A security contractor guards office lobbies, malls and hospital halls day and night. Its guards leave the desk to walk the same rounds. It needs an indoor security patrol robot: a wheeled machine that follows a mapped route alone, sends pictures and sound to the control room, answers visitors on a touch screen and returns to its dock. It carries no load.

It shares the floor with children, wheelchairs and trolleys. Floors are stone and carpet with lift sills, at 5 to 40 °C. Staff must be able to push a dead robot aside.

The contractor takes 60 a year, at a works cost of €25,000 at most. The maker builds special vehicles: it has its own machining, fabrication and assembly halls, and contract suppliers for castings, plastics, composites, springs, electronics and plating.

Given interfaces: a 13.3-inch portrait touch monitor, 206 × 316 × 26 mm, with VESA 75 threads; a dock with two contacts 84 mm apart, 154 mm above the floor, giving 29.2 V and up to 15 A.

| Need | Target or limit |
|---|---|
| Length, for lift cars | 1,350 mm at most |
| Width, for 850 mm doorways | 760 mm at most |
| Height | 1,450 mm at most |
| Mass | 100 kg at most |
| Patrol speed | 1.3 m/s at least |
| Run time on a charge | 8 h |
| Turn round without reversing | within 3.2 m |
| Ramp, to climb and to hold unpowered | 1 in 8 |
| Threshold to cross | 15 mm |
| Side push at 1.1 m that must not rock it | 100 N |
| Shin-height touch, front or rear, that stops it | 75 N at most |
| Drop that stops it | 100 mm or more |
| Screen area, height above floor | 600 to 1,050 mm |
| Stop control, reach from each side | 600 mm at most |

## Design

**What the floor asks of the wheels**

I size drive and strength at the 100 kg limit, with an estimated 46 % of it on the front axle.

- Ramp of 1 in 8: 981 N × 0.124, plus 2 % rolling resistance, is 141 N. On a 152.5 mm wheel radius that is 21.5 N m, or 10.8 N m for each of two driven wheels.
- Threshold of 15 mm: a 305 mm wheel needs a push of 0.48 times its load, so the front pair needs 216 N. A 100 mm castor needs 1.02 times, or 460 N. Two motors at 25 N m peak give 328 N. Small front wheels are out.

**Steering, drive and the fourth wheel**

| Choice | Taken | Rejected | Why it loses |
|---|---|---|---|
| Steering | two steered front wheels | driven pair with castors, which turns on the spot | 305 mm castors with 50 mm trail each sweep a 410 mm circle; side by side they need 820 mm, over the 760 limit |
| Rear drive | inboard gear motors | hub motors | a brake with hand release and a monitored encoder are hard to fit in the hub |
| Rear axle | swinging, held by caged springs | rigid | on solid tyres, one wheel on a threshold lifts a driven wheel |
| | | free swing | only the front axle resists a side push: 90 N m / 1.1 m = 82 N |
| Shells | thermoformed | injection moulded | 13 moulds at an assumed €50,000 over 300 robots add €2,170 each |

The inner front wheel turns 39°. With a 510 mm wheelbase, the middle of the rear axle then runs on a radius of about 0.8 m and the outer bumper corner on 1.4 m.

**An axle that is stiff until it must give**

The rear axle is a screwed box on a lengthwise tube in two self-aligning flange bearings. It swings 5° each way, which is 250 mm × tan 5° = 22 mm at a wheel.

A spring on each side is held compressed by a shoulder screw: (116 − 105) mm × 75.5 N/mm = 830 N. A striker on the axle just touches its foot. At 65 mm from the pivot the axle stays rigid up to 54 N m. Together with the front axle, an 80 kg robot resists (90 + 54) / 1.1 = 131 N at 1.1 m. At the end of the swing the moment is about 77 N m. That moves 154 N from one rear wheel to the other, out of 212 N, so both still drive.

**Motors, brakes and bearings**

Each rear wheel has a 24 V, 200 W motor with a 30:1 right-angle gearbox, rated 12 N m and 25 N m at peak. At 95 rpm it gives 1.5 m/s. Holding the ramp asks 0.31 N m of each motor's spring-applied brake. A key-locked knob at the tail pulls both brakes off.

The wheel shaft runs in two 6004 bearings in its own housing, so the gearbox carries torque only. The outer bearing sees about 440 N from a 265 N wheel load.

**Turning the front wheels at a standstill**

The kingpins stand 58 mm inside the wheel's middle, so the wheels roll as they turn. Scrub is about 0.7 × 226 N × 17 mm = 2.7 N m per wheel. The linkage gears one knuckle up near full lock, and I estimate 9 N m there. The steering motor gives 10 N m rated and 15 peak.

A hard side kick on one front wheel (450 N down, 316 N sideways) bends the 17 mm stub axle with 63 N m: 130 MPa, against a yield of at least 305 MPa for normalised C45. Its 20 mm root is cross-drilled 12.5 mm for the kingpin; the stress there has still to be worked out.

**Stopping for people and stairs**

Each bumper hangs on two arms hinged 313 mm up, so a push anywhere on its face swings it in. Springs and switches together hold 6.4 N m at the trip point: 55 N at the top edge, 31 N at the bottom. Side pushes slide the shell onto a safety edge.

The stroke is only 12 mm. The safety relay therefore allows 0.12 m/s by default: only the rear wheels brake, at about 1.3 m/s² on friction 0.3, so braking on a level floor takes 5.5 mm. Some 35 ms remain for switch, relay and brake, which needs a test. More speed needs two computers that each report a clear way. At 1.5 m/s, with 0.3 s delay and 1.3 m/s² braking, the robot travels 1.3 m while a walker comes 2.3 m nearer, so the field is 4 m.

Safety-rated laser scanners would do this better. I left them out for cost without costing them, which is a weakness: one at the front must give the clear-way report, and backing stays at 0.12 m/s. Its place has to be worked out: between the bumper's top and the nose only 9 mm is open, and the bumper's arms cross that gap.

Down a 1 in 8 ramp, gravity takes 1.2 of the 1.3 m/s². The front wheels need spring-applied brakes on the same release knob; braking on all four then leaves 2.9 − 1.2 = 1.7 m/s². Still to be shown is that they fit the 34 mm between knuckle and hub flange, that the knob can pull four cables instead of two, with two of them following the steering, and that the brakes cannot pitch the robot forward on a dry floor.

Floor sensors stand 115 mm up and trip at 185 mm, so a drop of 70 mm stops the robot. The front ones lead their tyres by 305 mm. At the crest of a 1 in 8 ramp they see 153 mm and stay quiet. From 1.5 m/s, though, stopping takes the 1.3 m above. A safety-rated 3D camera in the head must see drops 1.4 m ahead of the tyres, and whatever overhangs the bumper. That far past a crest, a 1 in 8 ramp lies 175 mm lower, so telling it from a stair needs a test. The visor's slot, 84 × 19 mm, is cut for a depth camera without a safety rating, so the place and window of the rated one have to be worked out.

**Power for a shift**

Computers, screen, radio and sensors are rated at about 112 W. With driving, I plan on 150 W average. That counts on pauses: on the move, brakes held off (19 W), fans (4 W) and rolling (20 W) make it 155 W before losses. Eight hours take 1,200 Wh of the battery's 25.6 V × 60 Ah = 1,536 Wh. The battery sits low between the axles.

**A tower for the face, shells that float on it**

Four leaning tubes rise from the deck. The front pair follows the screen's 28.5° lean. Shelves and an upright plate between them carry computers, radio and safety relay; the power electrics stand on the deck. All head cameras and the lidar screw to one head plate, so none loses its aim when a shell comes off.

Welded frames stray, so the shell fixings float 1.5 to 2 mm each way and the 1 mm seams are set at assembly. ABS grows more than aluminium: over half of a side carrier's 594 mm height and 20 K, 0.33 mm more. A 1 mm elastic adhesive line takes this up.

| Family | Material | Process | What it asks of the shape |
|---|---|---|---|
| Frame, deck, shelves | aluminium 5052-H32, 3 to 9.5 mm | laser, brake, TIG | flat blanks, simple folds |
| Axle box | aluminium 6061-T6, 12.7 mm | laser, bored | room for threads in the edges |
| Shells | ABS, 3 mm; rear covers 2.8 mm | thermoforming, routing | one pull direction, so the body and the rear covers come in left and right halves |
| Laps, chin, visor, flap, lenses | resin | printing | free curves, no tools |
| Wheels, tyres | A356, natural rubber | casting, turning, vulcanising | 2° draft, a rib under the tyre |
| Hubs, housings | 6061-T6 | turning | round |
| Shafts, kingpins, stub axles | steel C45 | turning, grinding | ground seats |
| Knuckles | steel C45 | milling | one piece for both sides |

Bought: gear motors, bearings, rod ends, battery, lidar, cameras, computers, drivers, safety relay and monitor.

**Cables**

Motor and encoder leads drop through 40 mm grommets in the deck, 193 mm above the pivot line. At the motors, 5° of swing moves them by up to 9 mm, which their free length below the deck must take. Tower cables rise through the same kind of grommets in the shelves.

**Assembly and service**

1. Weld the frame, then fit steering, knuckles and lower beam.
2. Bolt in the finished rear axle, then hang the bumper carriers.
3. Raise the battery from below on its plate.
4. Bolt on the fitted-out tower.
5. Hang the shells, then fit face, roof, hatches, bumper shells and wheels.

The battery plug is behind the left lower hatch and is pulled first for service. The rear covers come off sideways and bare the drive.

**Check against the brief**

| Target | Verdict |
|---|---|
| Length | met, 1,186 mm |
| Width | met, 613 mm; about 690 mm across the tyres at full lock |
| Height | met, 1,312 mm |
| Mass | estimated 80 kg; to be weighed |
| Speed | drive gives 1.5 m/s; not met until the scanner and 3D camera allow it |
| Run time | 78 % of the battery at 150 W, which leaves at most 42 W for the scanner, 3D camera, tail sensor and front brakes; average power to be tested, and above 192 W in all it needs a larger battery |
| Turn round | met, about 2.8 m |
| Ramp | climbing met, 10.8 of 12 N m rated; holding on the rear brakes alone is marginal, as their tyres grip for 1.3 m/s² against the slope's 1.2, so the front brakes must add a margin; to be tested |
| Threshold | torque suffices; needs tyre friction near 0.5, to be tested; at the 0.3 assumed for braking it sticks, so a grippier tyre or a run-up has to be worked out |
| Side push | 131 N worked out; to be tested |
| Touch | 31 to 55 N worked out; to be tested |
| Drop | trips at 70 mm; missed at 1.3 m/s, where braking takes 650 mm against a 305 mm lead; slower stops to be tested |
| Screen | met, 688 to 942 mm |
| Stop control | met, buttons on the head's left and back; 480 mm at the farthest |
| Monitor, dock | met, VESA 75; electrodes 84 mm apart, 154 mm up |
| Pushing a dead robot | knob frees both rear brakes, and must free the front ones too; to be tested |
| 5 to 40 °C | shells may grow on their adhesive; the rest to be tested |
| Cost | not costed, nor are the scanner, 3D camera, tail sensor and front brakes; formed shells and printed small parts serve it, but a full costing against €25,000 must precede release |

Weak spots, all still open:

- The clear-way reports come from sensors without a safety rating, so the risk assessment must settle the permitted speed.
- Above 0.12 m/s a bump can outrun the bumper's stroke, so the scanner must stop the robot before it touches.
- The bumpers feel nothing above 200 mm, such as a table edge. Ahead, the 3D camera must see it; for backing, a rated sensor at the tail has to be worked out.
- Steering at full lock is close to its rated torque. If it measures more than 10 N m, it needs a stronger gear motor.
- From 0.7 m/s, braking on the rear wheels at 1.3 m/s² takes 190 mm, which leaves 0.16 s to react at a stair. Faster driving has to wait for the safety-rated 3D camera.
- The rail welds on the tail plate and on the front axle's upper beam need a load test.

The scanner, 3D camera, tail sensor and front brakes are still missing from the model below. I release no robot for patrol before all four are in it.

design.py (build123d, millimetres) builds the pieces and their assembly, and ends with product, the parts list, where each made piece names the folder of its shop programs. Its other words: bodies: what moves as one, the first standing still; joins: how the copies of a body hold; joints: a tree, each at 0 in the pose drawn; stops: copies that meet at the end of a range; loops: pins that close a linkage; couples: gears, screws, belts and cables; followers: pushed along until they touch; rolls: how it runs on the floor; springs: their two ends; cables: drawn only; order: each copy with the way it comes from, and how far; show: about six seconds of the product at work; along: threaded on before the wire is fixed; bends: pressed aside as the other moves; yearly: how many are made in a year; spec: the ratings, loads, sizes and flows of such a product; drives: what moves each axis; unit: two parts of one bought reducer or screw. Part 1 of 5:

FILE: design.py
import functools
import math

from build123d import *

# x is forward, y left, z up, from the floor under the middle of the rear axle.

WHEELBASE, TRACK, WHEEL_R, TYRE_W = 510, 500, 152.5, 60
WALL, COVER_WALL = 3, 2.8                  # formed ABS shells; the rear covers are drawn deepest
SEAM = 1                                   # gap between panels that come off one by one
FLOAT = 2
SIDE_X, SIDE_Y, SIDE_Z, SIDE_LEAN, SIDE_TAPER = 400, 272, 100, 6.5, 3  # the flat of the flanks: a point on it, its lean, and its taper toward the nose
HEAD_Y, HEAD_TAPER, HEAD_LEAN = 142, 2.5, 1.2
FACE_X, BROW_Z, SCREEN_TOP_Z, SCREEN_LEAN = 499, 1132, 1001, 28.5
LIDAR_X, ROOF_Z, ROOF_FALL = 389, 1236, 3
ARCH_Z, ARCH_R, ARCH_Y = 122, 180, 305


def tan(degrees):
    return math.tan(math.radians(degrees))


def polar(r, degrees):
    return r * math.cos(math.radians(degrees)), r * math.sin(math.radians(degrees))


def flank(x, z):
    return x, SIDE_Y - (z - SIDE_Z) * tan(SIDE_LEAN) - (x - SIDE_X) * tan(SIDE_TAPER), z


def cheek(x, z, inset=0):
    return x, HEAD_Y + (FACE_X - x) * tan(HEAD_TAPER) + (SCREEN_TOP_Z - z) * tan(HEAD_LEAN) - inset, z


def roof_z(x):
    return ROOF_Z - (x - LIDAR_X) * tan(ROOF_FALL)


def screen_x(z):
    return FACE_X + (SCREEN_TOP_Z - z) * tan(SCREEN_LEAN)


def nape_x(z):
    return 63 + (z - 1045) * tan(32)


def head_ring(front, corner, sides, nape_z):
    """A character line of the head: its front (x, z) and corner radius, two places on its side, and its height at the back."""
    (x, z), back = front, nape_x(nape_z)
    way = (Vector(*sides[0]) - Vector(*front)).normalized() * corner
    return [(x, cheek(x, z)[1] - corner, z), cheek(x, z), cheek(x + way.X, z + way.Y), cheek(*sides[0]), cheek(*sides[1]), cheek(back + 10, nape_z), (back, 0, nape_z)]


def head_rings(front):
    """The lines of the roof's edge: where its rounding starts, its corner, and where the flat top begins."""
    low = head_ring((front, roof_z(front) - 28), 14, [(400, roof_z(400) - 28), (255, 1190)], 1150)
    edge = head_ring((front, roof_z(front)), 14, [(410, roof_z(410)), (300, roof_z(300))], 1246)
    edge = [(x, y, roof_z(x)) for x, y, z in edge]
    top = [(x, y, roof_z(x)) for x, y in ((front - 28, 90), (front - 28, cheek(front, 1230)[1] - 28), (front - 42, cheek(front, 1230)[1] - 27), (420, 113), (350, 116), (310, 118), (306, 0))]
    return [low, edge, top]


# The body's character lines from the floor up. Each runs from the edge of the flat front, round the front corner, along the side and round the back corner to the middle of the back.
BODY_LINES = [
    [(838, 100, 0), (818, 250, 0), flank(645, 0), flank(370, 0), flank(85, 0), (-190, 180, 0), (-202, 0, 0)],
    [(838, 100, 190), (817, 230, 190), flank(645, 200), flank(370, 260), flank(85, 370), (-190, 176, 530), (-202, 0, 530)],
    [(838, 99, 232), (816, 226, 236), flank(645, 280), flank(370, 385), flank(85, 530), (-90, 190, 700), (-101, 0, 700)],
    [(837, 98, 278), (812, 220, 284), flank(645, 360), flank(370, 495), flank(85, 660), (-92, 195, 800), (-103, 0, 800)],
    [(806, 96, 332), (786, 208, 345), flank(645, 440), flank(370, 605), flank(85, 790), (-22, 188, 905), (-33, 0, 905)],
    [(767, 94, 488), (740, 174, 492), flank(612, 596), flank(316, 906), flank(92, 988), (26, 180, 1016), (15, 0, 1016)],
    [(707, 110, 535), cheek(707, 535), cheek(677, 555), cheek(328, 942), cheek(122, 1024), cheek(nape_x(1041) + 10, 1041), (nape_x(1041), 0, 1041)],
    head_ring((707, SCREEN_TOP_Z - (707 - FACE_X) / tan(SCREEN_LEAN)), 30, [(345, 985), (145, 1055)], 1072),
    head_ring((FACE_X, SCREEN_TOP_Z), 14, [(360, 1050), (170, 1085)], 1100),
]


def line_between(share, corner):
    """A line that only creases the back: so far from the fourth line to the fifth, with a back corner of its own."""
    x, y, z = corner
    return [tuple(Vector(a) + (Vector(b) - Vector(a)) * share) for a, b in zip(BODY_LINES[3][:5], BODY_LINES[4])] + [corner, (x - 11, 0, z)]


BODY_LINES[4:4] = [line_between(0.8, (-46, 195, 881)), line_between(0.9, (-31, 188, 890))]  # the ledge under the red lamp
# How far each line's crease is rounded toward the line below and the line above; likewise each corner along a line.
BODY_CREASES = [(0.3, 0.4), (0.4, 0.4), (0.4, 0.6), (0.1, 0.6), (0.4, 0.5), (0.5, 0.2), (0.05, 0.2), (0.14, 0.12), (0.15, 0.03), (0.03, 0.1), (0.05, 0.05), (0.9, 0.9)]
BODY_CORNERS = [(0.04, 0.12), (0.88, 0.88), (0.12, 0.03), (0.14, 0.2), (0.04, 0.35), (0.65, 0.3), (0.04, 0.04)]
# The boot behind the body, over the rear axle.
BOOT_LINES = [
    [(150, 100, -10), (150, 240, -10), (-70, 250, -10), (-292, 212, -10), (-304, 0, -10)],
    [(150, 100, 180), (150, 226, 180), (-70, 246, 340), (-284, 198, 425), (-295, 0, 425)],
    [(130, 100, 270), (130, 216, 270), (-70, 226, 450), (-246, 182, 532), (-256, 0, 532)],
    [(100, 60, 572), (100, 110, 572), (-40, 130, 572), (-150, 130, 572), (-156, 0, 572)],
    [(60, 30, 572), (60, 60, 572), (-20, 70, 572), (-80, 60, 572), (-84, 0, 572)],
]
BOOT_CREASES = [(0.3, 0.4), (0.2, 0.2), (0.1, 0.1)]
BOOT_CORNERS = [(0.2, 0.2), (0.3, 0.3), (0.5, 0.5), (0.32, 0.32), (0.04, 0.04)]


def eased(points, rounds, closed):
    """Control points of a polyline whose corners are rounded by parabolas: end, middle, end, middle, ..."""
    ends = [] if closed else [(points[0], None)]
    for k, (before, after) in enumerate(rounds, 0 if closed else 1):
        p = points[k]
        ends += [(p + (points[k - 1] - p) * before, p), (p + (points[(k + 1) % len(points)] - p) * after, None)]
    ends.append(ends[0] if closed else (points[-1], None))
    out = []
    for (a, corner), (b, _) in zip(ends, ends[1:]):
        if (b - a).length > 1e-6:
            out += [a, (a + b) / 2 if corner is None else corner]
    return out + [ends[-1][0]]


def patch(net, inset, foot):
    """The control points of one smooth patch of a skin, inset under its surface; the foot of an inner skin runs 1 past that of the outer."""
    if not inset:
        return net
    face, steps = Face.make_bezier_surface(net), (0, 0.25, 0.5, 0.75, 1)
    inner = lambda a, b, c, d, e: (a * -13 + b * 48 - c * 36 + d * 16 - e * 3) / 12
    through = lambda a, b, c, d, e: [a, inner(a, b, c, d, e), (a * 13 - b * 64 + c * 120 - d * 64 + e * 13) / 18, inner(e, d, c, b, a), e]
    rows = [through(*(face.position_at(u, v) + face.normal_at(u, v) * inset for v in steps)) for u in steps]
    rows = [list(row) for row in zip(*(through(*column) for column in zip(*rows)))]
    if foot:
        rows[0] = [p + (q - p) * ((net[0][0].Z - 1 - p.Z) / (q.Z - p.Z)) for p, q in zip(*rows[:2])]
    return rows


def surface(net):
    face = Face.make_bezier_surface(net)
    normal = face.normal_at(0.5, 0.5)
    flat = all(abs((p - net[1][1]).dot(normal)) < 1e-7 for row in net for p in row)
    return Face(face.outer_wire()) if flat else face


def lofted(lines, creases, corners, inset):
    """A solid, the same left and right, lofted through character lines with rounded creases; its first and last lines are flat."""
    rounds = corners + corners[-2::-1]
    rounds[len(corners):] = [pair[::-1] for pair in rounds[len(corners):]]
    rings = [eased([Vector(*p) for p in line] + [Vector(x, -y, z) for x, y, z in line[-2::-1]], rounds, True) for line in lines]
    net = [list(row) for row in zip(*(eased(list(column), creases, False) for column in zip(*rings)))]
    bands = [[patch([row[j:j + 3] for row in net[i:i + 3]], inset, i == 0) for j in range(0, len(net[0]) - 1, 2)] for i in range(0, len(net) - 1, 2)]
    caps = [Face(Wire([Edge.make_bezier(*p[k]) for p in bands[k]])) for k in (0, -1)]
    return Solid(Shell([surface(p) for band in bands for p in band] + caps)).fix().clean()


@functools.cache
def body(inset=0):
    return lofted(BODY_LINES + head_rings(FACE_X), BODY_CREASES, BODY_CORNERS, inset)


@functools.cache
def boot(inset=0):
    return lofted(BOOT_LINES, BOOT_CREASES, BOOT_CORNERS, inset)


@functools.cache
def crown(inset=0):
    """The top of the head, drawn on past the face to make the hood of the visor."""
    front = FACE_X + 160
    low_lines = [head_ring((front, 950), 14, [(360, 950), (170, 950)], 950), head_ring((front, SCREEN_TOP_Z), 14, [(360, 1050), (170, 1085)], 1100)]
    return lofted(low_lines + head_rings(front), BODY_CREASES[-3:], BODY_CORNERS, inset)


def outline(points, grow=0):
    """A polygon; a third number at a corner is its radius."""
    turn = sum(a[0] * b[1] - a[1] * b[0] for a, b in zip(points, points[1:] + points[:1]))
    with BuildSketch() as sketch:
        Polygon(*[p[:2] for p in (points if turn > 0 else points[::-1])], align=None)
        for p in points:
            if len(p) > 2 and p[2]:
                fillet(sketch.vertices().sort_by_distance(p[:2])[0], p[2])
        if grow:
            offset(amount=grow, kind=Kind.INTERSECTION)
    return sketch.sketch


def both_sides(points):
    """The points of a symmetric outline, from those of its half."""
    return points + [(-p[0], *p[1:]) for p in points[::-1] if p[0]]


def across(points, grow=0, start=-400):
    """What an outline in the side view takes in, from y = start to the left."""
    return extrude(Plane.XZ.offset(-start) * outline(points, grow), amount=400 - start, dir=(0, 1, 0), mode=Mode.PRIVATE)


def along(points, grow=0, start=400, length=600):
    """What an outline in the front view takes in, from x = start forward."""
    return extrude(Plane.YZ.offset(start) * outline(points, grow), amount=length, dir=(1, 0, 0), mode=Mode.PRIVATE)


def dent(plane, rim, depth, slope, inset):
    """A shallow recess in a shell's face, with sloping walls; inset gives its back."""
    floor = outline(rim, inset * tan(slope / 2) - depth / tan(slope))
    return extrude(plane.offset(-depth - inset) * floor, amount=depth + inset + 1, dir=plane.z_dir, taper=slope - 90, mode=Mode.PRIVATE)


def flare(x, side, profile, inset):
    """A wheel arch, turned about a line some 30 below the axle's."""
    half = outline(profile, -inset) & outline([(0, -100), (400, -100), (400, 400), (0, 400)])
    return Pos(x, 0, ARCH_Z) * Rot(0, 90, 0) * Rot(90 - 90 * side, 0, 0) * Solid.revolve(half.faces()[0], 360, Axis.Y)


def facing(origin, normal, x_dir):
    normal = Vector(normal).normalized()
    return Plane(origin, (Vector(x_dir) - normal * normal.dot(Vector(x_dir))).normalized(), normal)


SIDE = facing(flank(SIDE_X, SIDE_Z), (tan(SIDE_TAPER), 1, tan(SIDE_LEAN)), (-1, 0, 0))
SCREEN_Z, BEZEL, LIT = 815, (240, 350), (186, 290)  # 13.3 inch, portrait
SCREEN = facing((screen_x(SCREEN_Z), 0, SCREEN_Z), (1, 0, tan(SCREEN_LEAN)), (0, 1, 0))
EYES = Plane((FACE_X, 0, 1078), (0, 1, 0), (1, 0, 0))
VISOR_LEAN = 31
VISOR = facing((FACE_X, 0, BROW_Z), (1, 0, -tan(VISOR_LEAN)), (0, 1, 0))
STOP_Z, SIDE_STOP_AT = 1146, (394, 1180)   # the stop buttons: one on the left of the head, and one on its back
SIDE_STOP = facing(cheek(*SIDE_STOP_AT), (tan(HEAD_TAPER), 1, tan(HEAD_LEAN)), (-1, 0, 0))
NAPE = facing((nape_x(STOP_Z), 0, STOP_Z), (-1, 0, tan(32)), (0, -1, 0))
RECESS = 2


def on_side(points):
    """Places of the side view, in the plane of the left flank."""
    return [(*tuple(SIDE.to_local_coords(Vector(flank(*p[:2]))))[:2], *p[2:]) for p in points]


def box_points(width, height, r, y=0):
    return [(-width / 2, y - height / 2, r), (width / 2, y - height / 2, r), (width / 2, y + height / 2, r), (-width / 2, y + height / 2, r)]


# Seams in the side view, from the back to the front.
CHEEK_TIP = (222, 1089)
NAPE_SEAM = [(0, 1112), (140, 1112, 40), CHEEK_TIP]
BROW_SEAM = [(262, 1146, 70), (484, BROW_Z)]
CHEEK_SEAM = [(386, 1036, 80), (692, 563, 14), (900, 563)]
COLLAR_SEAM = [(-150, 1047), (82, 1047, 30), (333, 950, 130), (697, 543, 8), (900, 543)]
WAIST_SEAM = [(-150, 892), (-20, 892, 20), (205, 693, 500), (628, 453, 300), (782, 351, 20), (900, 351)]
HEM_SEAM = [(-400, 795), (-68, 795, 10), (38, 615, 400), (224, 420, 50), (224, 0)]
NOSE_SEAM = [(516, 0), (516, 480), (564, 560), (564, 1200)]  # a formed nose can reach no further back
HATCH = [(124, 611, 10), (342, 370, 8), (535, 370, 20), (579, 603, 10), (296, 890, 90), (176, 936, 15), (124, 872, 20)]
GROOVE = [(122, 608, 5), (106, 582, 5), (303, 364, 5), (343, 364, 5)]
SILL_Z, SKIRT_Z = 108, 206
ARCH_END_Z = 214                           # room for the bumpers' arms, which rise as they swing in
AMBER = [(600, 432, 6), (624, 421, 100), (784, 319, 20), (900, 319), (900, 400), (622, 500)]
AMBER_END = [(78, 360), (112, 319, 6), (400, 319), (400, 600), (78, 600)]
RED = [(-150, 850), (108, 740), (108, 805, 6), (-12, 911, 20), (-150, 911)]
FLAP = both_sides([(74, 256, 6), (86, 303, 6)])
ARCH = [(-20, 150), (246, 150), (238, 243, 20), (209, 270, 30), (203, ARCH_Y - 2, 9), (-20, ARCH_Y + 24)]
MUDGUARD = [(-20, -20), (241, -20), (212, ARCH_Y - 2, 14), (-20, ARCH_Y + 24)]
BUTT = 0.08                                 # half the glue line of a bonded seam
HALF = BUTT                                 # left and right shells are formed apart and bonded on a lap in the middle
TAIL_PORT = (70, 830, 872)                  # half width and height of the opening behind the tail panel


def arch_opening(x):
    with BuildSketch(Plane.XZ) as opening:
        with Locations((x, ARCH_Z - 100)):
            SlotOverall(2 * ARCH_R + 200, 2 * ARCH_R, rotation=90)
    return extrude(opening.sketch, amount=400, both=True, mode=Mode.PRIVATE)


@functools.cache
def torso(inset=0):
    """The body with its front arches and the finger groove behind the left hatch."""
    with BuildPart() as solid:
        add(body(inset))
        add([flare(WHEELBASE, side, ARCH, inset) for side in (1, -1)])
        add(groove(inset), mode=Mode.SUBTRACT)
    return solid.part


def groove(inset):
    return dent(SIDE, [p[:2] for p in on_side(GROOVE)], 3.5, 18, inset)


# The crease under each amber lamp: places in the side view, each with its depth.
CREASE = [(588, 421, -1.5), (612, 396, 3), (660, 365, 3.5), (710, 334, 3.5), (755, 307, 3.5), (785, 296, 3.5), (804, 294, 3), (820, 294, 2), (826.5, 294, -1.5)]
CREASE_SLOPES, CREASE_RISE = (14, 26), 7   # of its upper and its lower wall


def crease(side, inset):
    skin = [max(body().find_intersection_points(Axis((x, 0, z), (0, 1, 0))), key=lambda hit: hit[0].Y * side) for x, z, depth in CREASE]
    upper, lower = (side * CREASE_RISE / tan(slope) for slope in CREASE_SLOPES)
    vee, sections = outline([(0, 0), (upper, CREASE_RISE), (upper, CREASE_RISE + 1), (-lower, CREASE_RISE + 1), (-lower, CREASE_RISE)], inset), []
    for k, ((place, out), (x, z, depth)) in enumerate(zip(skin, CREASE)):
        up = (skin[min(k + 1, len(skin) - 1)][0] - skin[max(k - 1, 0)][0]).cross(out).normalized()
        sections.append(Plane(place - out * depth, up, up.cross(out)) * vee)
    return loft(sections, mode=Mode.PRIVATE)


def brow(inset):
    """The shallow recess over the flap, which runs out as the nose curves away."""
    low, high = (Vector(x, 0, z) for x, y, z in (BODY_LINES[3][0], BODY_LINES[4][0]))
    return dent(facing(low, Vector(0, 1, 0).cross(high - low), (0, 1, 0)), both_sides([(118, -12), (72, 51)]), RECESS, 30, inset)


@functools.cache
def snout(inset=0):
    """The torso with the creases under the amber lamps, and the brow."""
    with BuildPart() as solid:
        add(torso(inset))
        add([crease(side, inset) for side in (1, -1)], mode=Mode.SUBTRACT)
        add(brow(inset), mode=Mode.SUBTRACT)
    return solid.part


@functools.cache
def tail(inset=0):
    """The body with its boot and the left mudguard."""
    with BuildPart() as solid:
        add(body(inset))
        add(boot(inset))
        add(flare(0, 1, MUDGUARD, inset))
        if inset < WALL:
            fillet([e for e in solid.edges(Select.NEW) if e.center().Z > 60 and e.center().Y > 200], 2)
    return solid.part


@functools.cache
def head(inset=0):
    """The body with the recesses for the screen's bezel and the camera plate."""
    with BuildPart() as solid:
        add(body(inset))
        add(dent(SCREEN, box_points(BEZEL[0] + 14, BEZEL[1] + 14, 19), RECESS, 18, inset), mode=Mode.SUBTRACT)
        add(dent(EYES, box_points(248, 98, 8), RECESS, 35, inset), mode=Mode.SUBTRACT)
    return solid.part


@functools.cache
def hood(inset=0):
    """The crown with a flat seat for the stop button."""
    with BuildPart() as solid:
        add(crown(inset))
        add(dent(NAPE, box_points(56, 50, 20), RECESS, 30, inset), mode=Mode.SUBTRACT)
    return solid.part


@functools.cache
def wall_of(solid):
    return solid(0) - solid(WALL)


def behind_nose():
    return across([(-400, 0), *NOSE_SEAM, (-400, NOSE_SEAM[-1][1])], -SEAM / 2)


def before_nose():
    return across([(950, 0), *NOSE_SEAM, (950, NOSE_SEAM[-1][1])], -SEAM / 2)


def amber_zone(grow, side=1):
    zone = across(AMBER, grow) & along(AMBER_END, grow)
    return zone if side > 0 else mirror(zone, Plane.XZ, mode=Mode.PRIVATE)


ROOF_SCREW = (464, 1149)
SIDE_EYE = (298, 1101)
LEAD_COVER_SCREWS = [(300, -14), (300, 14)]
HEAD_Z, REAR_CAMERA = 1199.5, (44, 14, 28)
REAR_EYE_X, REAR_EYE_Z = 176, HEAD_Z - REAR_CAMERA[1] / 2
EYE_Z, EYE_PITCH, DEPTH_EYE_Z = 1096, 77, 1056
FACE_SCREWS, FACE_SPIGOT = [(u, v) for u in (-114, 114) for v in (-130, 130)], 10.5
MIC_Z = 642
TAIL_SCREWS = [(y, 850) for y in (-86, 86)]
CHARGE_SOCKET = SIDE.shift_origin(flank(620, 350))
# Each rear cover is screwed to its flank, to the tail plate and to its twin
BOOT_SCREWS, BOOT_HOLE, BOOT_SEAT_X = [(y, 332) for y in (-50, 50)], 4 + 2 * FLOAT, -294.1
HEM_SCREWS, TWIN_Y = [(214, 215), (212, 385), (127, 506)], 12


def back_seat(lines, side):
    """A place beside the middle of the back, halfway between two character lines."""
    low, high = (Vector(line[-1]) + (Vector(line[-2]) - Vector(line[-1])) * (TWIN_Y / line[-2][1]) for line in lines)
    place, out = (low + high) / 2, (high - low).cross(sum((Vector(line[-2]) - Vector(line[-1]) for line in lines), Vector()))
    return facing((place.X, side * place.Y, place.Z), (out.X, side * out.Y, out.Z), (0, 1, 0))


TWIN_SCREWS = [back_seat(lines, -1) for lines in (BOOT_LINES[1:3], BODY_LINES[2:4])]


def cover_holes(side):
    turned = lambda v: (v[0], side * v[1], v[2])
    hem = [(Plane(turned(flank(*p)), z_dir=turned(tuple(SIDE.z_dir))), 3.8) for p in HEM_SCREWS]
    return [*hem, (Plane((BOOT_SEAT_X, *BOOT_SCREWS[side > 0]), z_dir=(-1, 0, 0)), BOOT_HOLE), *((seat, 3.8) for seat in TWIN_SCREWS if side < 0)]


@functools.cache
def make_roof():
    with BuildPart() as roof:
        add(wall_of(hood))
        add(across([*NAPE_SEAM, *BROW_SEAM, (FACE_X, BROW_Z), (FACE_X + 168 * tan(VISOR_LEAN), 1300), (0, 1300)], -SEAM / 2), mode=Mode.INTERSECT)
        with BuildSketch(Plane.XY.offset(1300)):
            with Locations((LIDAR_X, 0)):
                Circle(54)
            with Locations((LIDAR_X - 56, 0)):
                SlotOverall(36, 14)
            fillet(vertices().filter_by(lambda v: LIDAR_X - 54 < v.X < LIDAR_X - 50), 2)
        extrude(amount=-90, mode=Mode.SUBTRACT)
        with BuildSketch(Plane.YZ):
            with Locations((0, REAR_EYE_Z)):
                SlotOverall(REAR_CAMERA[0] + 2 * FLOAT, REAR_CAMERA[1] + 2 * FLOAT)
        extrude(amount=230, mode=Mode.SUBTRACT)
        for plane, d, depth in roof_holes():
            with Locations(plane):
                Cylinder(d / 2, 2 * depth, mode=Mode.SUBTRACT)
    return roof.part


def roof_holes():
    x, y, z = cheek(*ROOF_SCREW)
    sides = [(Plane((x, s * y, z), z_dir=(0, s, 0)), 4.5, 8) for s in (1, -1)]
    return [*sides, *((Plane.XY.shift_origin((x, y, 0)).offset(roof_z(x)), 4.5 + 2 * FLOAT, 8) for x, y in LEAD_COVER_SCREWS), (NAPE, 22.5, 10), (SIDE_STOP, 22.5, 10)]


@functools.cache
def make_fascia():
    with BuildPart() as fascia:
        add(wall_of(head))
        add(across([CHEEK_TIP, *CHEEK_SEAM, (900, BROW_Z), *BROW_SEAM[::-1]], -SEAM / 2), mode=Mode.INTERSECT)
        with BuildSketch(SCREEN):
            RectangleRounded(LIT[0] + 8, LIT[1] + 8, 5)
        with BuildSketch(EYES):
            RectangleRounded(190, 76, 8)
        extrude(amount=10, both=True, mode=Mode.SUBTRACT)
        with BuildSketch(Plane.YZ.offset(screen_x(MIC_Z))):
            with Locations((0, MIC_Z)):
                SlotOverall(20, 8)  # the microphone's slit, widened to the cutter
        extrude(amount=12, both=True, mode=Mode.SUBTRACT)
        with BuildSketch(Plane.XZ):
            with Locations(SIDE_EYE):
                Circle(12)
        extrude(amount=200, both=True, mode=Mode.SUBTRACT)
        with Locations(SCREEN.offset(-RECESS)), Locations(*FACE_SCREWS):
            Hole(FACE_SPIGOT / 2, 8)
    return fascia.part


def collar_zone(start=-400):
    """The white band: bonded along its lower edge, with a gap to the roof and the fascia."""
    return across([*COLLAR_SEAM, (900, 1200), (-150, 1200)], -BUTT, start) & across([*NAPE_SEAM, *CHEEK_SEAM, (900, 500), (0, 500)], -SEAM / 2)


@functools.cache
def make_collar_left():
    with BuildPart() as collar:
        add(wall_of(body))
        add(collar_zone(HALF) & behind_nose(), mode=Mode.INTERSECT)
    return collar.part


@functools.cache
def make_shoulder_left():
    with BuildPart() as shoulder:
        add(wall_of(body))
        add(across([*COLLAR_SEAM, *WAIST_SEAM[::-1]], -BUTT, HALF), mode=Mode.INTERSECT)
        add(behind_nose(), mode=Mode.INTERSECT)
        add([across(HATCH), across(RED)], mode=Mode.SUBTRACT)
    return shoulder.part


@functools.cache
def make_flank_left():
    with BuildPart() as side:
        add(wall_of(torso))
        add(across([(-400, 892), *WAIST_SEAM[1:], (900, SILL_Z), (224, SILL_Z), *HEM_SEAM[-2::-1]], -BUTT, HALF), mode=Mode.INTERSECT)
        add(behind_nose(), mode=Mode.INTERSECT)
        add([across(HATCH), arch_opening(WHEELBASE)], mode=Mode.SUBTRACT)
        (half, low, high), (y, z) = TAIL_PORT, TAIL_SCREWS[1]
        port = [(-half, low), (half, low, 8), (half, z - 5, 2), (y + 5, z - 5, 4), (y + 5, z + 5, 4), (half, z + 5, 2), (half, high, 8), (-half, high)]
        add(along(port, start=-200, length=200), mode=Mode.SUBTRACT)
    return side.part


@functools.cache
def cover_blank():
    edge = [*HEM_SEAM[:-1], (224, SILL_Z - SEAM), (-100, SILL_Z - SEAM), (-100, ARCH_END_Z), (-218, ARCH_END_Z, 20), (-233, SKIRT_Z), (-400, SKIRT_Z)]
    with BuildPart() as cover:
        add(tail(WALL - COVER_WALL) - tail(WALL))
        add(across(edge, BUTT - SEAM, SEAM / 2), mode=Mode.INTERSECT)
        add(arch_opening(0), mode=Mode.SUBTRACT)
    return cover.part


def rear_cover(side):
    with BuildPart() as cover:
        add(cover_blank() if side > 0 else mirrored(cover_blank()))
        for plane, d in cover_holes(side):
            with Locations(plane):
                Hole(d / 2, 8)
    return cover.part


def make_rear_cover_left():
    return rear_cover(1)


@functools.cache
def make_bonnet():
    with BuildPart() as bonnet:
        add(wall_of(body))
        add(across([*COLLAR_SEAM, *WAIST_SEAM[::-1]], -0.4), mode=Mode.INTERSECT)
        add(before_nose(), mode=Mode.INTERSECT)
        add(across(HATCH), mode=Mode.SUBTRACT)
    return bonnet.part


@functools.cache
def make_nose():
    with BuildPart() as nose:
        add(wall_of(snout))
        add(across([*WAIST_SEAM, (900, SKIRT_Z), (755, SKIRT_Z), (740, ARCH_END_Z, 20), (-150, ARCH_END_Z)], -BUTT), mode=Mode.INTERSECT)
        add(before_nose(), mode=Mode.INTERSECT)
        add([across(HATCH), arch_opening(WHEELBASE), amber_zone(0), amber_zone(0, -1), along(FLAP, start=780)], mode=Mode.SUBTRACT)
        with Locations(CHARGE_SOCKET):
            Hole(22.5 / 2, 8)
    return nose.part


def mirrored(part):
    with BuildPart() as other:
        add(mirror(part, Plane.XZ, mode=Mode.PRIVATE))
    return other.part


def make_collar_right():
    return mirrored(make_collar_left())


def make_shoulder_right():
    return mirrored(make_shoulder_left())


def make_flank_right():
    return mirrored(make_flank_left())


def make_rear_cover_right():
    return rear_cover(-1)


# The bumper, about the middle of its face: x forward, z from the floor. The same piece serves at the tail
BUMPER_X, BUMPER_TAIL_X, BUMPER_ARM, BUMPER_LOW, BUMPER_TOP, BUMPER_RECESS = 850, -335, 170, 108, 197, 20
BUMPER_PLAN = [(-260, -303), (-26, -291, 45), (0, -130, 500), (0, 130, 500), (-26, 291, 45), (-260, 303)]
SONARS = [(y, 146) for y in (-116, 116)]
COVER_SCREWS = [(y, 160) for y in (-82, 82)]
LOW_EYE_Z = 154
SIDE_STROKE, COVER_BOSS, SHELL_PLAY = 5, 10, 0.6  # the shell slides so far to each side, on two bosses of its cover


@functools.cache
def bumper_body(inset=0):
    with BuildPart() as solid:
        extrude(outline(BUMPER_PLAN, -inset), amount=230)
        split(bisect_by=facing((0, 0, BUMPER_TOP - inset), (tan(2.2), 0, 1), (1, 0, 0)), keep=Keep.BOTTOM)
        fillet(solid.faces().sort_by(Axis.Z)[-1].edges().filter_by(lambda e: e.center().X > -250), 7 - inset)
        add(dent(Plane.YZ, both_sides([(312, -20), (122, 186)]), BUMPER_RECESS, 50, inset), mode=Mode.SUBTRACT)
    return solid.part


@functools.cache
def make_bumper():
    with BuildPart() as bumper:
        add(wall_of(bumper_body))
        with Locations((-BUMPER_ARM, 0, BUMPER_LOW)):
            Box(200, 700, 120, align=(Align.MIN, Align.CENTER, Align.MIN), mode=Mode.INTERSECT)
        extrude(Plane.XY.offset(180) * outline([(-300, -262), (-60, -240, 70), (-38, -120, 300), (-38, 120, 300), (-60, 240, 70), (-300, 262)]), amount=40, mode=Mode.SUBTRACT)
        with BuildSketch(Plane.YZ):
            with Locations((0, LOW_EYE_Z)):
                RectangleRounded(100 + 2 * SIDE_STROKE, 30, 5)
            with Locations(*SONARS):
                Circle(9.5)
            with Locations(*COVER_SCREWS):
                SlotOverall(COVER_BOSS + 2 * SIDE_STROKE, COVER_BOSS + 0.4)
        extrude(amount=-30, mode=Mode.SUBTRACT)
    return bumper.part


# Standard parts, and the means of placing copies.

CLEAR = {3: 3.4, 4: 4.5, 5: 5.5, 6: 6.6, 8: 9}
CAP_HEAD = {3: (5.5, 2.5), 4: (7, 3), 5: (8.5, 4), 6: (10, 5), 6.35: (9.5, 4.76), 8: (13, 6)}  # across, key
BUTTON_HEAD = {3: (5.7, 1.65, 2), 4: (7.6, 2.2, 2.5), 5: (9.5, 2.75, 3)}                       # across, high, key
SUNK_HEAD = {3: (6.72, 2), 4: (8.96, 2.5), 6: (13.44, 4)}                                      # across, key
CLINCH = {3: (4.2, 6.3, 1.5), 4: (5.4, 7.9, 2), 5: (6.4, 8.7, 2), 6: (8.7, 11, 4)}             # hole, body, height
STANDOFF = {3: 4.2}
BOLT_HEAD = {8: (13, 5.3)}                                                                     # across flats, high
SHOULDER_HEAD = {8: (13, 5.5, 4, 6, 11), 12: (18, 9, 6, 10, 16)}                               # across, high, key, thread and its length
NUT = {4: (7, 3.2), 8: (13, 6.8)}
THIN_NUT = {8: (13, 4), 12: (18, 6)}
LOCK_NUT = {4: (7, 3.2, 5), 6: (10, 5.2, 7), 8: (13, 6.8, 9.2), 12: (18, 10.8, 14.4)}     # across flats, hexagon, high
BEARING = {6003: (17, 35, 10, 22.8), 6004: (20, 42, 12, 27)}                                   # bore, outside, width, inner ring
BUSH = (12, 14, 12)                                                                            # bore, outside, length
CENTRE_DEPTH = 3
UP = (Align.CENTER, Align.CENTER, Align.MIN)
DOWN = (Align.CENTER, Align.CENTER, Align.MAX)
FLIP = Rot(180, 0, 0)
SIDES = (1, -1)
PLACES = {}


def put(name, *places):
    """Places copies of a piece, and gives their names."""
    known = PLACES.setdefault(name, [])
    known += places
    return [f"{name}-{k + 1}" for k in range(len(known) - len(places), len(known))]


def place_of(copy):
    name, k = copy.rsplit("-", 1)
    return PLACES[name][int(k) - 1]


def at(origin, z_dir, x_dir=None):
    return (Plane(origin, x_dir, z_dir) if x_dir else Plane(origin, z_dir=z_dir)).location


def plane_yz(x):
    return at((x, 0, 0), (1, 0, 0), (0, 1, 0))


def spots(base, points, z=0, turn=Rot()):
    return [base * Pos(u, v, z) * turn for u, v in points]


def circle_of(pcd, count, start=0):
    return [polar(pcd / 2, start + 360 * k / count) for k in range(count)]


def grid(us, vs):
    return [(u, v) for u in us for v in vs]


def pair(u, v):
    return [(u, v), (-u, v)]


def rectangle(u0, v0, u1, v1, r=0):
    return [(u0, v0, r), (u1, v0, r), (u1, v1, r), (u0, v1, r)]


def is_groove(steps, k):
    return 0 < k < len(steps) - 1 and steps[k][0] < min(steps[k - 1][0], steps[k + 1][0])


def contour(steps, inside=False, edge=0.5):
    """A turned outline (radius, z) from its steps (diameter, up to z, lead-in), with its edges broken."""
    points, z = [], 0
    for k, (d, end, *lead) in enumerate(steps):
        sign, r = -1 if inside else 1, d / 2
        before, after = (0 if not inside and is_groove(steps, k + j) and steps[k + 2 * j][0] > d else sign * (r - steps[k + j][0] / 2) if 0 <= k + j < len(steps) else 9 for j in (-1, 1))
        first, last = (min(lead[0] if lead else edge, rise) if d and rise > 0.6 else 0 for rise in (before, after))
        points += [(r - sign * first, z), (r, z + first)] if first else [(r, z)]
        points += [(r, end - last), (r - sign * last, end)] if last else [(r, end)]
        z = end
    return points


def section(outer, inner=None):
    """Half the section of a turned piece, in the plane XZ."""
    return Plane.XZ * outline(contour(outer) + contour(inner or [(0, outer[-1][1])], True)[::-1])


def centre_hole(place):
    return place * Solid.make_cone(CENTRE_DEPTH * tan(30), 0, CENTRE_DEPTH)


def hexagon(across_flats, z=0):
    return Plane.XY.offset(z) * outline(circle_of(across_flats / math.cos(math.pi / 6), 6))


@functools.cache
def cap_screw(d, length):
    with BuildPart() as screw:
        Cylinder(CAP_HEAD[d][0] / 2, d, align=UP)
        chamfer(screw.edges().sort_by(Axis.Z)[-1], d / 12)
        Cylinder(d / 2, length, align=DOWN)
        extrude(hexagon(CAP_HEAD[d][1], d), amount=-0.55 * d, mode=Mode.SUBTRACT)
    return screw.part


@functools.cache
def button_screw(d, length):
    head, high, key = BUTTON_HEAD[d]
    with BuildPart() as screw:
        revolve(Plane.XZ * outline([(0, -length), (d / 2, -length), (d / 2, 0), (head / 2, 0), (head / 2, 0.55 * high, 0.4 * high), (0.4 * d, high), (0, high)]), Axis.Z)
        extrude(hexagon(key, high), amount=-0.6 * high, mode=Mode.SUBTRACT)
    return screw.part


@functools.cache
def sunk_screw(d, length):
    head, key = SUNK_HEAD[d]
    with BuildPart() as screw:
        revolve(Plane.XZ * outline([(0, -length), (d / 2, -length), (d / 2, (d - head) / 2), (head / 2, 0), (0, 0)]), Axis.Z)
        extrude(hexagon(key), amount=-0.4 * d, mode=Mode.SUBTRACT)
    return screw.part


@functools.cache
def hexagon_bolt(d, length):
    across_flats, high = BOLT_HEAD[d]
    with BuildPart() as bolt:
        extrude(hexagon(across_flats), amount=high)
        revolve(section([(across_flats * 1.16, high, across_flats * 0.075)]), Axis.Z, mode=Mode.INTERSECT)
        Cylinder(d / 2, length, align=DOWN)
    return bolt.part


@functools.cache
def shoulder_screw(d, length):
    head, high, key, thread_d, thread_length = SHOULDER_HEAD[d]
    with BuildPart() as screw:
        revolve(section([(d, length, 0), (head, length + high)]), Axis.Z)
        Cylinder(thread_d / 2, thread_length, align=DOWN)
        extrude(hexagon(key, length + high), amount=-0.6 * high, mode=Mode.SUBTRACT)
    return screw.part


@functools.cache
def tapping_screw(d, length):
    with BuildPart() as screw:
        Cylinder(2.8, 2.2, align=UP)
        fillet(screw.edges().sort_by(Axis.Z)[-1], 1.2)
        Cylinder(d / 2, length, align=DOWN)
        with Locations(Pos(0, 0, 2.2), Pos(0, 0, 2.2) * Rot(0, 0, 90)):
            Box(3, 0.7, 2.4, mode=Mode.SUBTRACT)
    return screw.part


@functools.cache
def set_screw(d, length):
    with BuildPart() as screw:
        Cylinder(d / 2, length, align=DOWN)
        chamfer(screw.edges().sort_by(Axis.Z)[0], 0.6)
        extrude(hexagon(d / 2), amount=-3, mode=Mode.SUBTRACT)
    return screw.part


@functools.cache
def threaded_rod(d, length):
    with BuildPart() as rod:
        Cylinder(d / 2, length, align=DOWN)
    return rod.part


def hexagon_nut(d, across_flats, high, collar=0):
    with BuildPart() as nut:
        extrude(hexagon(across_flats), amount=high)
        revolve(section([(across_flats * 1.16, high, across_flats * 0.075)]), Axis.Z, mode=Mode.INTERSECT)
        if collar:
            Cylinder(across_flats * 0.45, collar, align=UP)
        Hole(d / 2)
    return nut.part


@functools.cache
def nut(d):
    return hexagon_nut(d, *NUT[d])


@functools.cache
def thin_nut(d):
    return hexagon_nut(d, *THIN_NUT[d])


@functools.cache
def lock_nut(d):
    return hexagon_nut(d, *LOCK_NUT[d])


@functools.cache
def clinch_nut(d):
    hole, across_body, high = CLINCH[d]
    with BuildPart() as nut:
        Cylinder(across_body / 2, high, align=UP)
        Cylinder(hole / 2, 0.9, align=DOWN)
        Hole(d / 2)
    return nut.part


@functools.cache
def ring(bore, outside, high):
    with BuildPart() as part:
        Cylinder(outside / 2, high, align=UP)
        if bore:
            Hole(bore / 2)
    return part.part


def standoff(d, length):
    return ring(d, STANDOFF[d], length)


@functools.cache
def inner_ring(number):
    bore, outside, width, land = BEARING[number]
    with BuildPart() as part:
        revolve(section([(land, width, 0)], [(bore, width, 0.3)]), Axis.Z)
    return part.part


@functools.cache
def outer_ring(number):
    """The outer ring, with the balls and seals as one with it."""
    bore, outside, width, land = BEARING[number]
    with BuildPart() as part:
        revolve(section([(outside, width, 0.3)], [(land + 0.1, width, 0)]), Axis.Z)
        with Locations((0, 0, 0), (0, 0, width)):
            Hole((outside + bore - land) / 2, 0.3)
    return part.part


# Sheet metal. A blank lies on z = 0; a flange is folded from an edge that has the blank on its left.

SHEET, PLATE, BAR, BEAM, THICK = 3.04, 4.76, 6.35, 9.53, 12.7  # stock thicknesses
EDGE_BREAK = 0.3                           # on both faces of the plates that a hand can reach from below
BEND_R = 3.8
FOLD = SHEET + BEND_R


def edge_frame(a, b):
    return at(((a[0] + b[0]) / 2, (a[1] + b[1]) / 2, 0), (0, 0, 1), (a[0] - b[0], a[1] - b[1], 0))


def flange(a, b, angle, leg, outline_points=None):
    """The bend and its straight leg; a positive angle folds up."""
    half, centre = math.dist(a[:2], b[:2]) / 2, FOLD if angle > 0 else -BEND_R
    cut = Plane.XZ * outline(rectangle(-half, 0, half, SHEET))
    bend = Solid.revolve(cut.faces()[0], abs(angle), Axis((0, 0, centre), (math.copysign(1, angle), 0, 0)))
    flat = outline(outline_points or [(-half, 0), (half, 0), (half, leg, 4), (-half, leg, 4)])
    leg_place = Pos(0, 0, centre) * Rot(angle, 0, 0) * Pos(0, 0, -centre)
    return edge_frame(a, b) * (bend + leg_place * Solid.extrude(flat.faces()[0], (0, 0, SHEET)))


# The base frame: 5052 plate, TIG-welded in a jig

FLOOR_Z, DECK_Z = 110, 345
DECK_TOP = DECK_Z + SHEET
BAY_BACK, BAY_FRONT, BAY_Y, BAY_FOOT = 150, 330, 165, 34
BAY_X, BAY_LENGTH = (BAY_BACK + BAY_FRONT) / 2, BAY_FRONT - BAY_BACK - 2 * PLATE
RAIL_Y = 95
RAIL_FACE, END_HALF = RAIL_Y + PLATE / 2, RAIL_Y + 9
BAR_FRONT = -BUMPER_RECESS - WALL          # the bumper's bar and the end plate behind it, from the bumper's face
BAR_BACK = BAR_FRONT - BAR
SLEEVE_LENGTH = 35
MOUNT_FACE = BAR_BACK - SLEEVE_LENGTH + PLATE
NOSE_X, TAIL_X = BUMPER_X + MOUNT_FACE - PLATE, BUMPER_TAIL_X - MOUNT_FACE + PLATE  # inner faces of the end plates
HINGE_X, HINGE_Z, BOSS_SPIGOT, BOSS_H, SHOULDER = -80, 313, 14, 9, (8, 10)          # each bumper hangs on two shoulder screws
ARM_MIDDLE, SWITCH_LEVER = RAIL_FACE + BOSS_H + SHOULDER[1] / 2, 55
BUFFERS, SLEEVES = pair(80, 166), pair(76, 135)
BUMPER_SWITCHES = grid((BUMPER_X + HINGE_X - SWITCH_LEVER, BUMPER_TAIL_X - HINGE_X + SWITCH_LEVER), (ARM_MIDDLE, -ARM_MIDDLE))
CHARGE_POLES, CHARGE_WAYS = pair(42, LOW_EYE_Z), pair(48, 178)
BELLY_SCREWS = grid((-62, 62), (-BAY_Y - 22, BAY_Y + 22))
BATTERY, BATTERY_SCREWS = (156, 320, 225), grid((-55, 55), (-125, 125))
BATTERY_SOCKET, BATTERY_PLUG, PLUG_DEPTH = (45, 120), (22, 48, 70), 20
PLUG_BARB = [(0, 8), (0.6, 11), (0.6, 12), (0, 12.5)]  # of its sprung latch
SWING, STOP_Y, STOP_BUFFER = 5, 112, (20, 15)
BOX_LOW, BOX_TOP, BOX_Y = 108, 205, 125
RAIL_LOW = WHEEL_R + (STOP_Y + STOP_BUFFER[0] / 2) * polar(1, SWING)[1] + (BOX_TOP + STOP_BUFFER[1] - WHEEL_R) * polar(1, SWING)[0]
PIVOT_WIDTH, PIVOT_GAP = 24.5, 3.5          # the tube slides in its bearings before their screws are set, which takes up what the welded frame strays
PIVOT_BOLTS = pair(37.5, 0)
PIVOT_SCREWS = [(y, z + WHEEL_R) for y, z in PIVOT_BOLTS]
BOX_FRONT, BOX_BACK = BAY_BACK - PIVOT_WIDTH - PIVOT_GAP, TAIL_X + PIVOT_WIDTH + PIVOT_GAP
SPRING_X, SPRING_Y, GUIDE_D, BRIDGE_W = BOX_FRONT - THICK / 2, 65, 20, 56
SWING_SPRINGS = [(SPRING_X, s * SPRING_Y) for s in SIDES]
KINGPIN_Y, KINGPIN_D, KNUCKLE_H, THRUST_H, POST_Y, END_PLAY = 192, 12, 48, 9, 143, 0.2
BEAM_UNDER, BEAM_OVER = WHEEL_R + KNUCKLE_H / 2 + THRUST_H, WHEEL_R - KNUCKLE_H / 2 - THRUST_H - END_PLAY  # the faces that the knuckles turn between
STEER_SCREWS, SENSOR_SCREWS = circle_of(44, 4, 45), pair(13, 0)
MAIN_SWITCH, RESET_BUTTON, TRAY_SCREWS = (18, 280), (-18, 280), pair(44, 272)
POST, POST_WALL, POST_BACK, REAR_FOOT_X, REAR_POST_LEAN = 25, 2, 85, 50, 12.5
FOOT_TOP = DECK_TOP + PLATE
FRONT_FOOT_X = screen_x(FOOT_TOP) - POST_BACK / polar(1, SCREEN_LEAN)[0]
FOOT_SCREWS = [(0, -60), (0, 60)]
SPEAKERS = [(680, 46), (680, -46)]
MOTOR_WAY, TAIL_WAY, NOSE_WAY, WAY_R = (-108, 0), (-238, 0), (445, 0), 20  # cable ways through the deck
HEAD_WAY, CHARGE_WAY = 16, 20

# Bought units that stand on two ears: size, and where they stand on their plate (u, v, turn)
UNITS = {"Wheel driver": (116, 76, 34), "Contactor": (50, 44, 58), "Fuse holder": (90, 36, 32), "Converter": (100, 70, 32), "Charge diode": (56, 32, 20), "Speaker": (62, 62, 36),
         "Regulator": (90, 60, 30), "Brake chopper": (90, 40, 30), "Fuse block": (80, 40, 30), "Junction box": (96, 36, 24),
         "Router": (100, 80, 30), "Antenna": (110, 60, 30), "Amplifier": (70, 50, 22), "Inertial sensor": (36, 36, 16), "Video computer": (120, 110, 50), "Computer": (190, 170, 60), "Safety relay": (150, 70, 60)}
# Their keyed sockets stand in a row on a ledge, and open away from the plate.
SOCKETS = {"Wheel driver": ("encoder", "safety", "logic", "bus", "motor", "minus", "plus"), "Contactor": ("out", "coil", "in"), "Charge diode": ("in", "control", "socket", "out"), "Brake chopper": ("plus", "minus"),
           "Fuse holder": ("plus", "motor", "charge", "minus", "drivers", "socket", "return", "key"), "Converter": ("out", "plus", "minus"), "Regulator": ("plus", "minus", "out"),
           "Fuse block": ("in", "router", "monitor", "lidar", "video", "computer", "amplifier"), "Router": ("antenna", "supply", "net"), "Antenna": ("router",), "Amplifier": ("supply", "usb", "out"), "Inertial sensor": ("bus",),
           "Video computer": ("supply", "net", "right", "camera 0", "rear", "camera 1", "depth", "visor", "camera 2", "left", "field"),
           "Junction box": ("right release", "left release", "right floor", "left floor", "right edge", "left edge", "right switch", "left switch", "trunk"),
           "Computer": ("amplifier", "field", "supply", "bus", "video", "lidar", "monitor", "microphone", "router", "depth"),
           "Safety relay": ("coil", "left brake", "right brake", "left driver", "right driver", "rear", "stop", "side stop", "board", "field", "video field", "reset", "front")}
LEDGE, SOCKET_DEPTH = 16, 4
FUSE_AT = (405, 105)                       # next to the battery's plug, and right behind the left lower hatch
ON_DECK = [("Wheel driver", -185, 62, 180), ("Wheel driver", -185, -62, 0), ("Contactor", -45, -50, 0), ("Charge diode", -45, 50, 0), ("Converter", 380, 0, 90), *(("Speaker", *p, 0) for p in SPEAKERS),
           ("Fuse holder", *FUSE_AT, 0), ("Regulator", 585, 0, 90), ("Brake chopper", -45, -103, 0), ("Junction box", 585, 104, 0), ("Junction box", -45, 104, 0)]
EAR, EAR_T = 7, 2


def unit_place(unit):
    name, u, v, turn = unit
    return Pos(u, v, SHEET) * Rot(0, 0, turn)

def ears(units):
    return [tuple((unit_place(unit) * Pos(s * (UNITS[unit[0]][0] / 2 + EAR), 0)).position)[:2] for unit in units for s in SIDES]


def make_bulkhead():
    with BuildPart() as plate:
        extrude(outline(rectangle(-BAY_Y - 11, FLOOR_Z, BAY_Y + 11, DECK_Z)), amount=PLATE)
        for window in (rectangle(-72, 215, 72, 320, 15), rectangle(112, 140, 148, 320, 15), rectangle(-148, 140, -112, 320, 15)):
            extrude(outline(window), amount=PLATE, mode=Mode.SUBTRACT)
        with Locations(*PIVOT_SCREWS):
            Hole(CLEAR[8] / 2)
    return plate.part


def make_bay_side():
    half, high = BAY_LENGTH / 2, DECK_Z - FLOOR_Z
    with BuildPart() as side:
        extrude(outline(rectangle(-half, FOLD, half, high)) - outline(rectangle(-55, 50, 55, high - 35, 20)), amount=SHEET)
        add(flange((-half, FOLD), (half, FOLD), 90, BAY_FOOT - FOLD))
        with Locations(*(at((x, 0, y - BAY_Y), (0, 1, 0)) for x, y in BELLY_SCREWS if y > 0)):
            Hole(CLINCH[6][0] / 2, 2 * SHEET)
    return side.part


def make_rear_rail():
    half, high = (BAY_BACK - TAIL_X) / 2, DECK_Z - RAIL_LOW
    with BuildPart() as rail:
        extrude(outline(rectangle(-half, FOLD, half, high)), amount=SHEET)
        add(flange((22 - half, FOLD), (half - 22, FOLD), 90, 28))
        with BuildSketch():
            with GridLocations(130, 0, 3, 1), Locations((0, high / 2 + 3)):
                SlotOverall(96, 50)
            with Locations(*pair(half + HINGE_X - MOUNT_FACE + PLATE, HINGE_Z - RAIL_LOW)):  # one serves the left rail, one the right
                Circle(BOSS_SPIGOT / 2 + 0.1)
        extrude(amount=SHEET, mode=Mode.SUBTRACT)
    return rail.part


def make_front_rail():
    low = BEAM_UNDER + BEAM
    with BuildPart() as rail:
        extrude(outline([(BAY_FRONT, low), (660, low, 40), (740, FLOOR_Z + 8, 20), (NOSE_X, FLOOR_Z + 8), (NOSE_X, 322), (NOSE_X - 10, DECK_Z), (BAY_FRONT, DECK_Z)]), amount=PLATE)
        for window in (rectangle(360, 226, 480, 316, 20), rectangle(530, 226, 640, 316, 20), [(670, 226, 15), (748, 160, 10), (748, 316, 15), (670, 316, 15)]):
            extrude(outline(window), amount=PLATE, mode=Mode.SUBTRACT)
        with Locations((BUMPER_X + HINGE_X, HINGE_Z)):
            Hole(BOSS_SPIGOT / 2 + 0.1)
    return rail.part


def end_plate(top):
    """The blank of the nose and tail plates, with the holes for a bumper."""
    with BuildPart() as plate:
        extrude(outline(both_sides([(END_HALF, FLOOR_Z, 5), (END_HALF, top)])), amount=PLATE)
        with Locations(*BUFFERS):
            Hole(CLINCH[6][0] / 2)
        with BuildSketch():  # a sleeve sinks by 3 as the bumper swings in
            with Locations(*SLEEVES), Locations((0, -1.5)):
                SlotOverall(14.5, 11, rotation=90)
        extrude(amount=PLATE, mode=Mode.SUBTRACT)
    return plate.part


def make_nose_plate():
    with BuildPart() as plate:
        add(end_plate(312))
        extrude(outline(rectangle(-50, 140, 50, 235, 15)), amount=PLATE, mode=Mode.SUBTRACT)
        with Locations(MAIN_SWITCH, RESET_BUTTON):
            Hole(22.5 / 2)
        with Locations(*TRAY_SCREWS):
            Hole(CLINCH[5][0] / 2)
    return plate.part


def make_tail_plate():
    with BuildPart() as plate:
        add(end_plate(DECK_Z))
        extrude(outline(rectangle(-66, 215, 66, 320, 15)), amount=PLATE, mode=Mode.SUBTRACT)
        with Locations(*PIVOT_SCREWS):
            Hole(CLEAR[8] / 2)
        with Locations(*CHARGE_WAYS):
            Hole(CHARGE_WAY / 2)
        with Locations(*BOOT_SCREWS):
            Hole(CLINCH[4][0] / 2)
    return plate.part


def make_deck():
    half = [(TAIL_X + 2, 124, 8), (130, 124, 8), (BAY_BACK - 8, BAY_Y + 11, 6), (BAY_FRONT + 8, BAY_Y + 11, 6), (350, 124, 8), (NOSE_X - 6, 124, 16)]
    with BuildPart() as deck:
        extrude(outline(half + [(x, -y, r) for x, y, r in half[::-1]]), amount=SHEET)
        extrude(Pos(BAY_X, 0) * Pos(*BATTERY_SOCKET) * outline(box_points(BATTERY_PLUG[0] + 10, BATTERY_PLUG[1] + 10, 6)), amount=SHEET, mode=Mode.SUBTRACT)
        with Locations(*BUMPER_SWITCHES):
            Hole(12.4 / 2)
        with Locations((WHEELBASE, 0)):
            Hole(32)
        with Locations(*SPEAKERS):
            Hole(26)
        with Locations(MOTOR_WAY, TAIL_WAY, NOSE_WAY):
            Hole(WAY_R)
        with Locations(*SWING_SPRINGS):
            Hole(GUIDE_D / 2 + 0.4)
        with Locations((REAR_FOOT_X, 0), (FRONT_FOOT_X, 0)), Locations(*FOOT_SCREWS):
            Hole(CLINCH[6][0] / 2)
        with Locations(*ears(ON_DECK)):
            Hole(CLINCH[4][0] / 2)
    return deck.part


def make_spring_bridge():
    """Lies under the deck, and leads the swing springs' push to the rails and the bulkhead."""
    half = RAIL_FACE - SHEET
    with BuildPart() as bridge:
        extrude(outline(rectangle(BAY_BACK - BRIDGE_W, -half, BAY_BACK, half)), amount=BEAM)
        with BuildSketch():
            with Locations((BAY_BACK - BRIDGE_W / 2, 0)):
                SlotOverall(76, 26, rotation=90)
        extrude(amount=BEAM, mode=Mode.SUBTRACT)
        with Locations(*SWING_SPRINGS):
            Hole(GUIDE_D / 2 + 0.1)
    return bridge.part


def make_belly_plate():
    with BuildPart() as plate:
        extrude(outline(box_points(BAY_FRONT - BAY_BACK, 2 * (BAY_Y + BAY_FOOT), 8)), amount=PLATE)
        with Locations(*BELLY_SCREWS, *BATTERY_SCREWS):
            Hole(CLEAR[6] / 2)
    return plate.part


@functools.cache
def grommet(d, sheet):
    """Lines a cable's hole; z = 0 is the sheet's face, and the barb lies behind it."""
    r = d / 2
    with BuildPart() as part:
        revolve(Plane.XZ * outline([(r - 2, 2, 0.8), (r + 2.5, 2, 0.8), (r + 2.5, 0), (r, 0), (r, -sheet), (r + 0.7, -sheet), (r - 0.6, -sheet - 2.5), (r - 2, -sheet - 2.5)]), Axis.Z)
    return part.part


def plug_outline(grow=0):
    """One corner is cut off, so that the plug goes in one way only."""
    u, v = BATTERY_PLUG[0] / 2, BATTERY_PLUG[1] / 2
    return outline([(-u, -v, 2), (u, -v, 2), (u, v - 5), (u - 5, v), (-u, v, 2)], grow)


def make_battery_plug():
    with BuildPart() as plug:
        extrude(plug_outline(), amount=BATTERY_PLUG[2])
        extrude(Pos(0, 0, BATTERY_PLUG[2]) * plug_outline(4), amount=-6)  # the rim to pull it by
        extrude(Plane.XZ * outline([(BATTERY_PLUG[0] / 2 + u, z) for u, z in PLUG_BARB]), amount=6, both=True)
    return plug.part


def make_battery():
    with BuildPart() as battery:
        extrude(outline(box_points(*BATTERY[:2], 10)), amount=BATTERY[2])
        fillet(battery.edges().group_by(Axis.Z)[-1], 4)
        extrude(Pos(*BATTERY_SOCKET, BATTERY[2]) * plug_outline(0.1), amount=-PLUG_DEPTH, mode=Mode.SUBTRACT)
        with Locations((BATTERY_SOCKET[0] + BATTERY_PLUG[0] / 2, BATTERY_SOCKET[1], BATTERY[2] - PLUG_DEPTH)):
            Box(2, 14, PLUG_BARB[-1][1], align=UP, mode=Mode.SUBTRACT)
        with Locations(*BATTERY_SCREWS):
            Hole(3, 12)
    return battery.part


# The swinging rear axle: a screwed box on a lengthwise tube

BOX_SCREWS = (122, 147, 172)
GEAR_CASE, GEAR_SCREWS = (96, 84, 70), grid((-40, 40), (-33, 33))
HOUSING_PCD, HOUSING_SPIGOT, SPIGOT_PLAY = 72, 50, 0.02
TUBE_BORE = 30
TUBE_END = 3
TUBE_LENGTH = BAY_BACK - TAIL_X - 2 * TUBE_END
TUBE_SEAT = PIVOT_WIDTH + PIVOT_GAP - TUBE_END
TUBE_FIT = TUBE_SEAT + THICK
K6 = 0.01                                  # ground seats of inner rings are so much over size
PIVOT_TUBE = [(24.98, TUBE_SEAT), (TUBE_BORE - 0.04, TUBE_FIT), (32, TUBE_LENGTH - TUBE_FIT), (TUBE_BORE - 0.04, TUBE_LENGTH - TUBE_SEAT), (24.98, TUBE_LENGTH)], [(18, TUBE_LENGTH, 0)]
PIVOT_FLANGE, PIVOT_RING, PIVOT_SET_Z = 8, (25, 33), 20.5
# Two springs hang in the frame, each caged at 830 N by a shoulder screw. A greased, crowned striker on the axle is set just to touch each hardened foot, on a level floor.
# The axle stands rigid up to 54 N m. Beyond that one spring gives at 76 N/mm, to 77 N m at the stop, so that all four wheels keep the floor.
SEAT_H, SEAT_D, SEAT_SPIGOT, SPRING_ROD = 4, 42, 25, (12, 100)
STRIKER, STRIKER_HEAD, STRIKER_CROWN, STRIKER_THREAD = (8, 25), (13, 6), 30, 20  # its crown keeps the push near its axis as the axle tilts
GUIDE_FLANGE, GUIDE_LENGTH, FOOT_FLANGE, FOOT_H, FOOT_THREAD = 24, 41, 6, 32, 18
SPRING_GUIDE = ([(SEAT_SPIGOT, GUIDE_FLANGE - SEAT_H, 1.5), (SEAT_D, GUIDE_FLANGE), (GUIDE_D, GUIDE_FLANGE + 12.5), (GUIDE_D - 1, GUIDE_FLANGE + 14), (GUIDE_D, GUIDE_LENGTH)],
                [(BUSH[1], BUSH[2]), (12.5, GUIDE_LENGTH - BUSH[2], 0), (BUSH[1], GUIDE_LENGTH)])
SPRING_FOOT = [(SEAT_D, FOOT_FLANGE), (SEAT_SPIGOT, 14, 1.5), (18, FOOT_H)]
GUIDE_Z = DECK_Z - BEAM - GUIDE_FLANGE
SPRING_FOOT_Z = GUIDE_Z + GUIDE_LENGTH - SPRING_ROD[1] - FOOT_H
SPRING_LOW, SPRING_HIGH = SPRING_FOOT_Z + FOOT_FLANGE, DECK_Z - BEAM - SEAT_H
SPRING_D, SPRING_WIRE, SPRING_COILS, SPRING_LENGTH, SPRING_FREE, SPRING_TRAVEL = 40, 7, 9, SPRING_HIGH - SPRING_LOW, 116, 7


def make_box_side():
    with BuildPart() as side:
        extrude(outline(rectangle(BOX_BACK, BOX_LOW, BOX_FRONT, BOX_TOP, 3)), amount=THICK)
        for window in (rectangle(-215, 128, -150, 185, 14), rectangle(-135, 128, -62, 185, 14)):
            extrude(outline(window), amount=THICK, mode=Mode.SUBTRACT)
        with Locations(*grid((BOX_BACK + THICK / 2, BOX_FRONT - THICK / 2), BOX_SCREWS)):
            Hole(CLEAR[6] / 2)
        with Locations((0, WHEEL_R)):
            Hole(HOUSING_SPIGOT / 2)  # one bore centres the wheel housing and the gearbox
            with Locations(*GEAR_SCREWS):
                Hole(CLEAR[6] / 2)
            with PolarLocations(HOUSING_PCD / 2, 4):
                Hole(3)
    return side.part


def box_end_holes():
    """The tapped holes in the edges of a box end: place, thread and depth."""
    sides = [(at((s * BOX_Y, z, THICK / 2), (s, 0, 0)), 6, EDGE_THREAD) for s in SIDES for z in BOX_SCREWS]
    return sides + [(at((s * y, BOX_TOP, THICK / 2), (0, 1, 0)), d, depth) for s in SIDES for y, d, depth in ((SPRING_Y, STRIKER[0], STRIKER_THREAD), (STOP_Y, 6, EDGE_THREAD))]


EDGE_THREAD = 16


def make_box_end():
    with BuildPart() as end:
        extrude(outline(rectangle(-BOX_Y, BOX_LOW, BOX_Y, BOX_TOP)), amount=THICK)
        for s in SIDES:
            extrude(outline(rectangle(s * 40, 124, s * 92, 168, 14)), amount=THICK, mode=Mode.SUBTRACT)
        with Locations((0, WHEEL_R)):
            Hole(TUBE_BORE / 2)
        for place, d, depth in box_end_holes():
            with Locations(place):
                Hole(d / 2, depth)
    return end.part


def make_pivot_tube():
    with BuildPart() as tube:
        revolve(section(*PIVOT_TUBE), Axis.Z)
    return tube.part
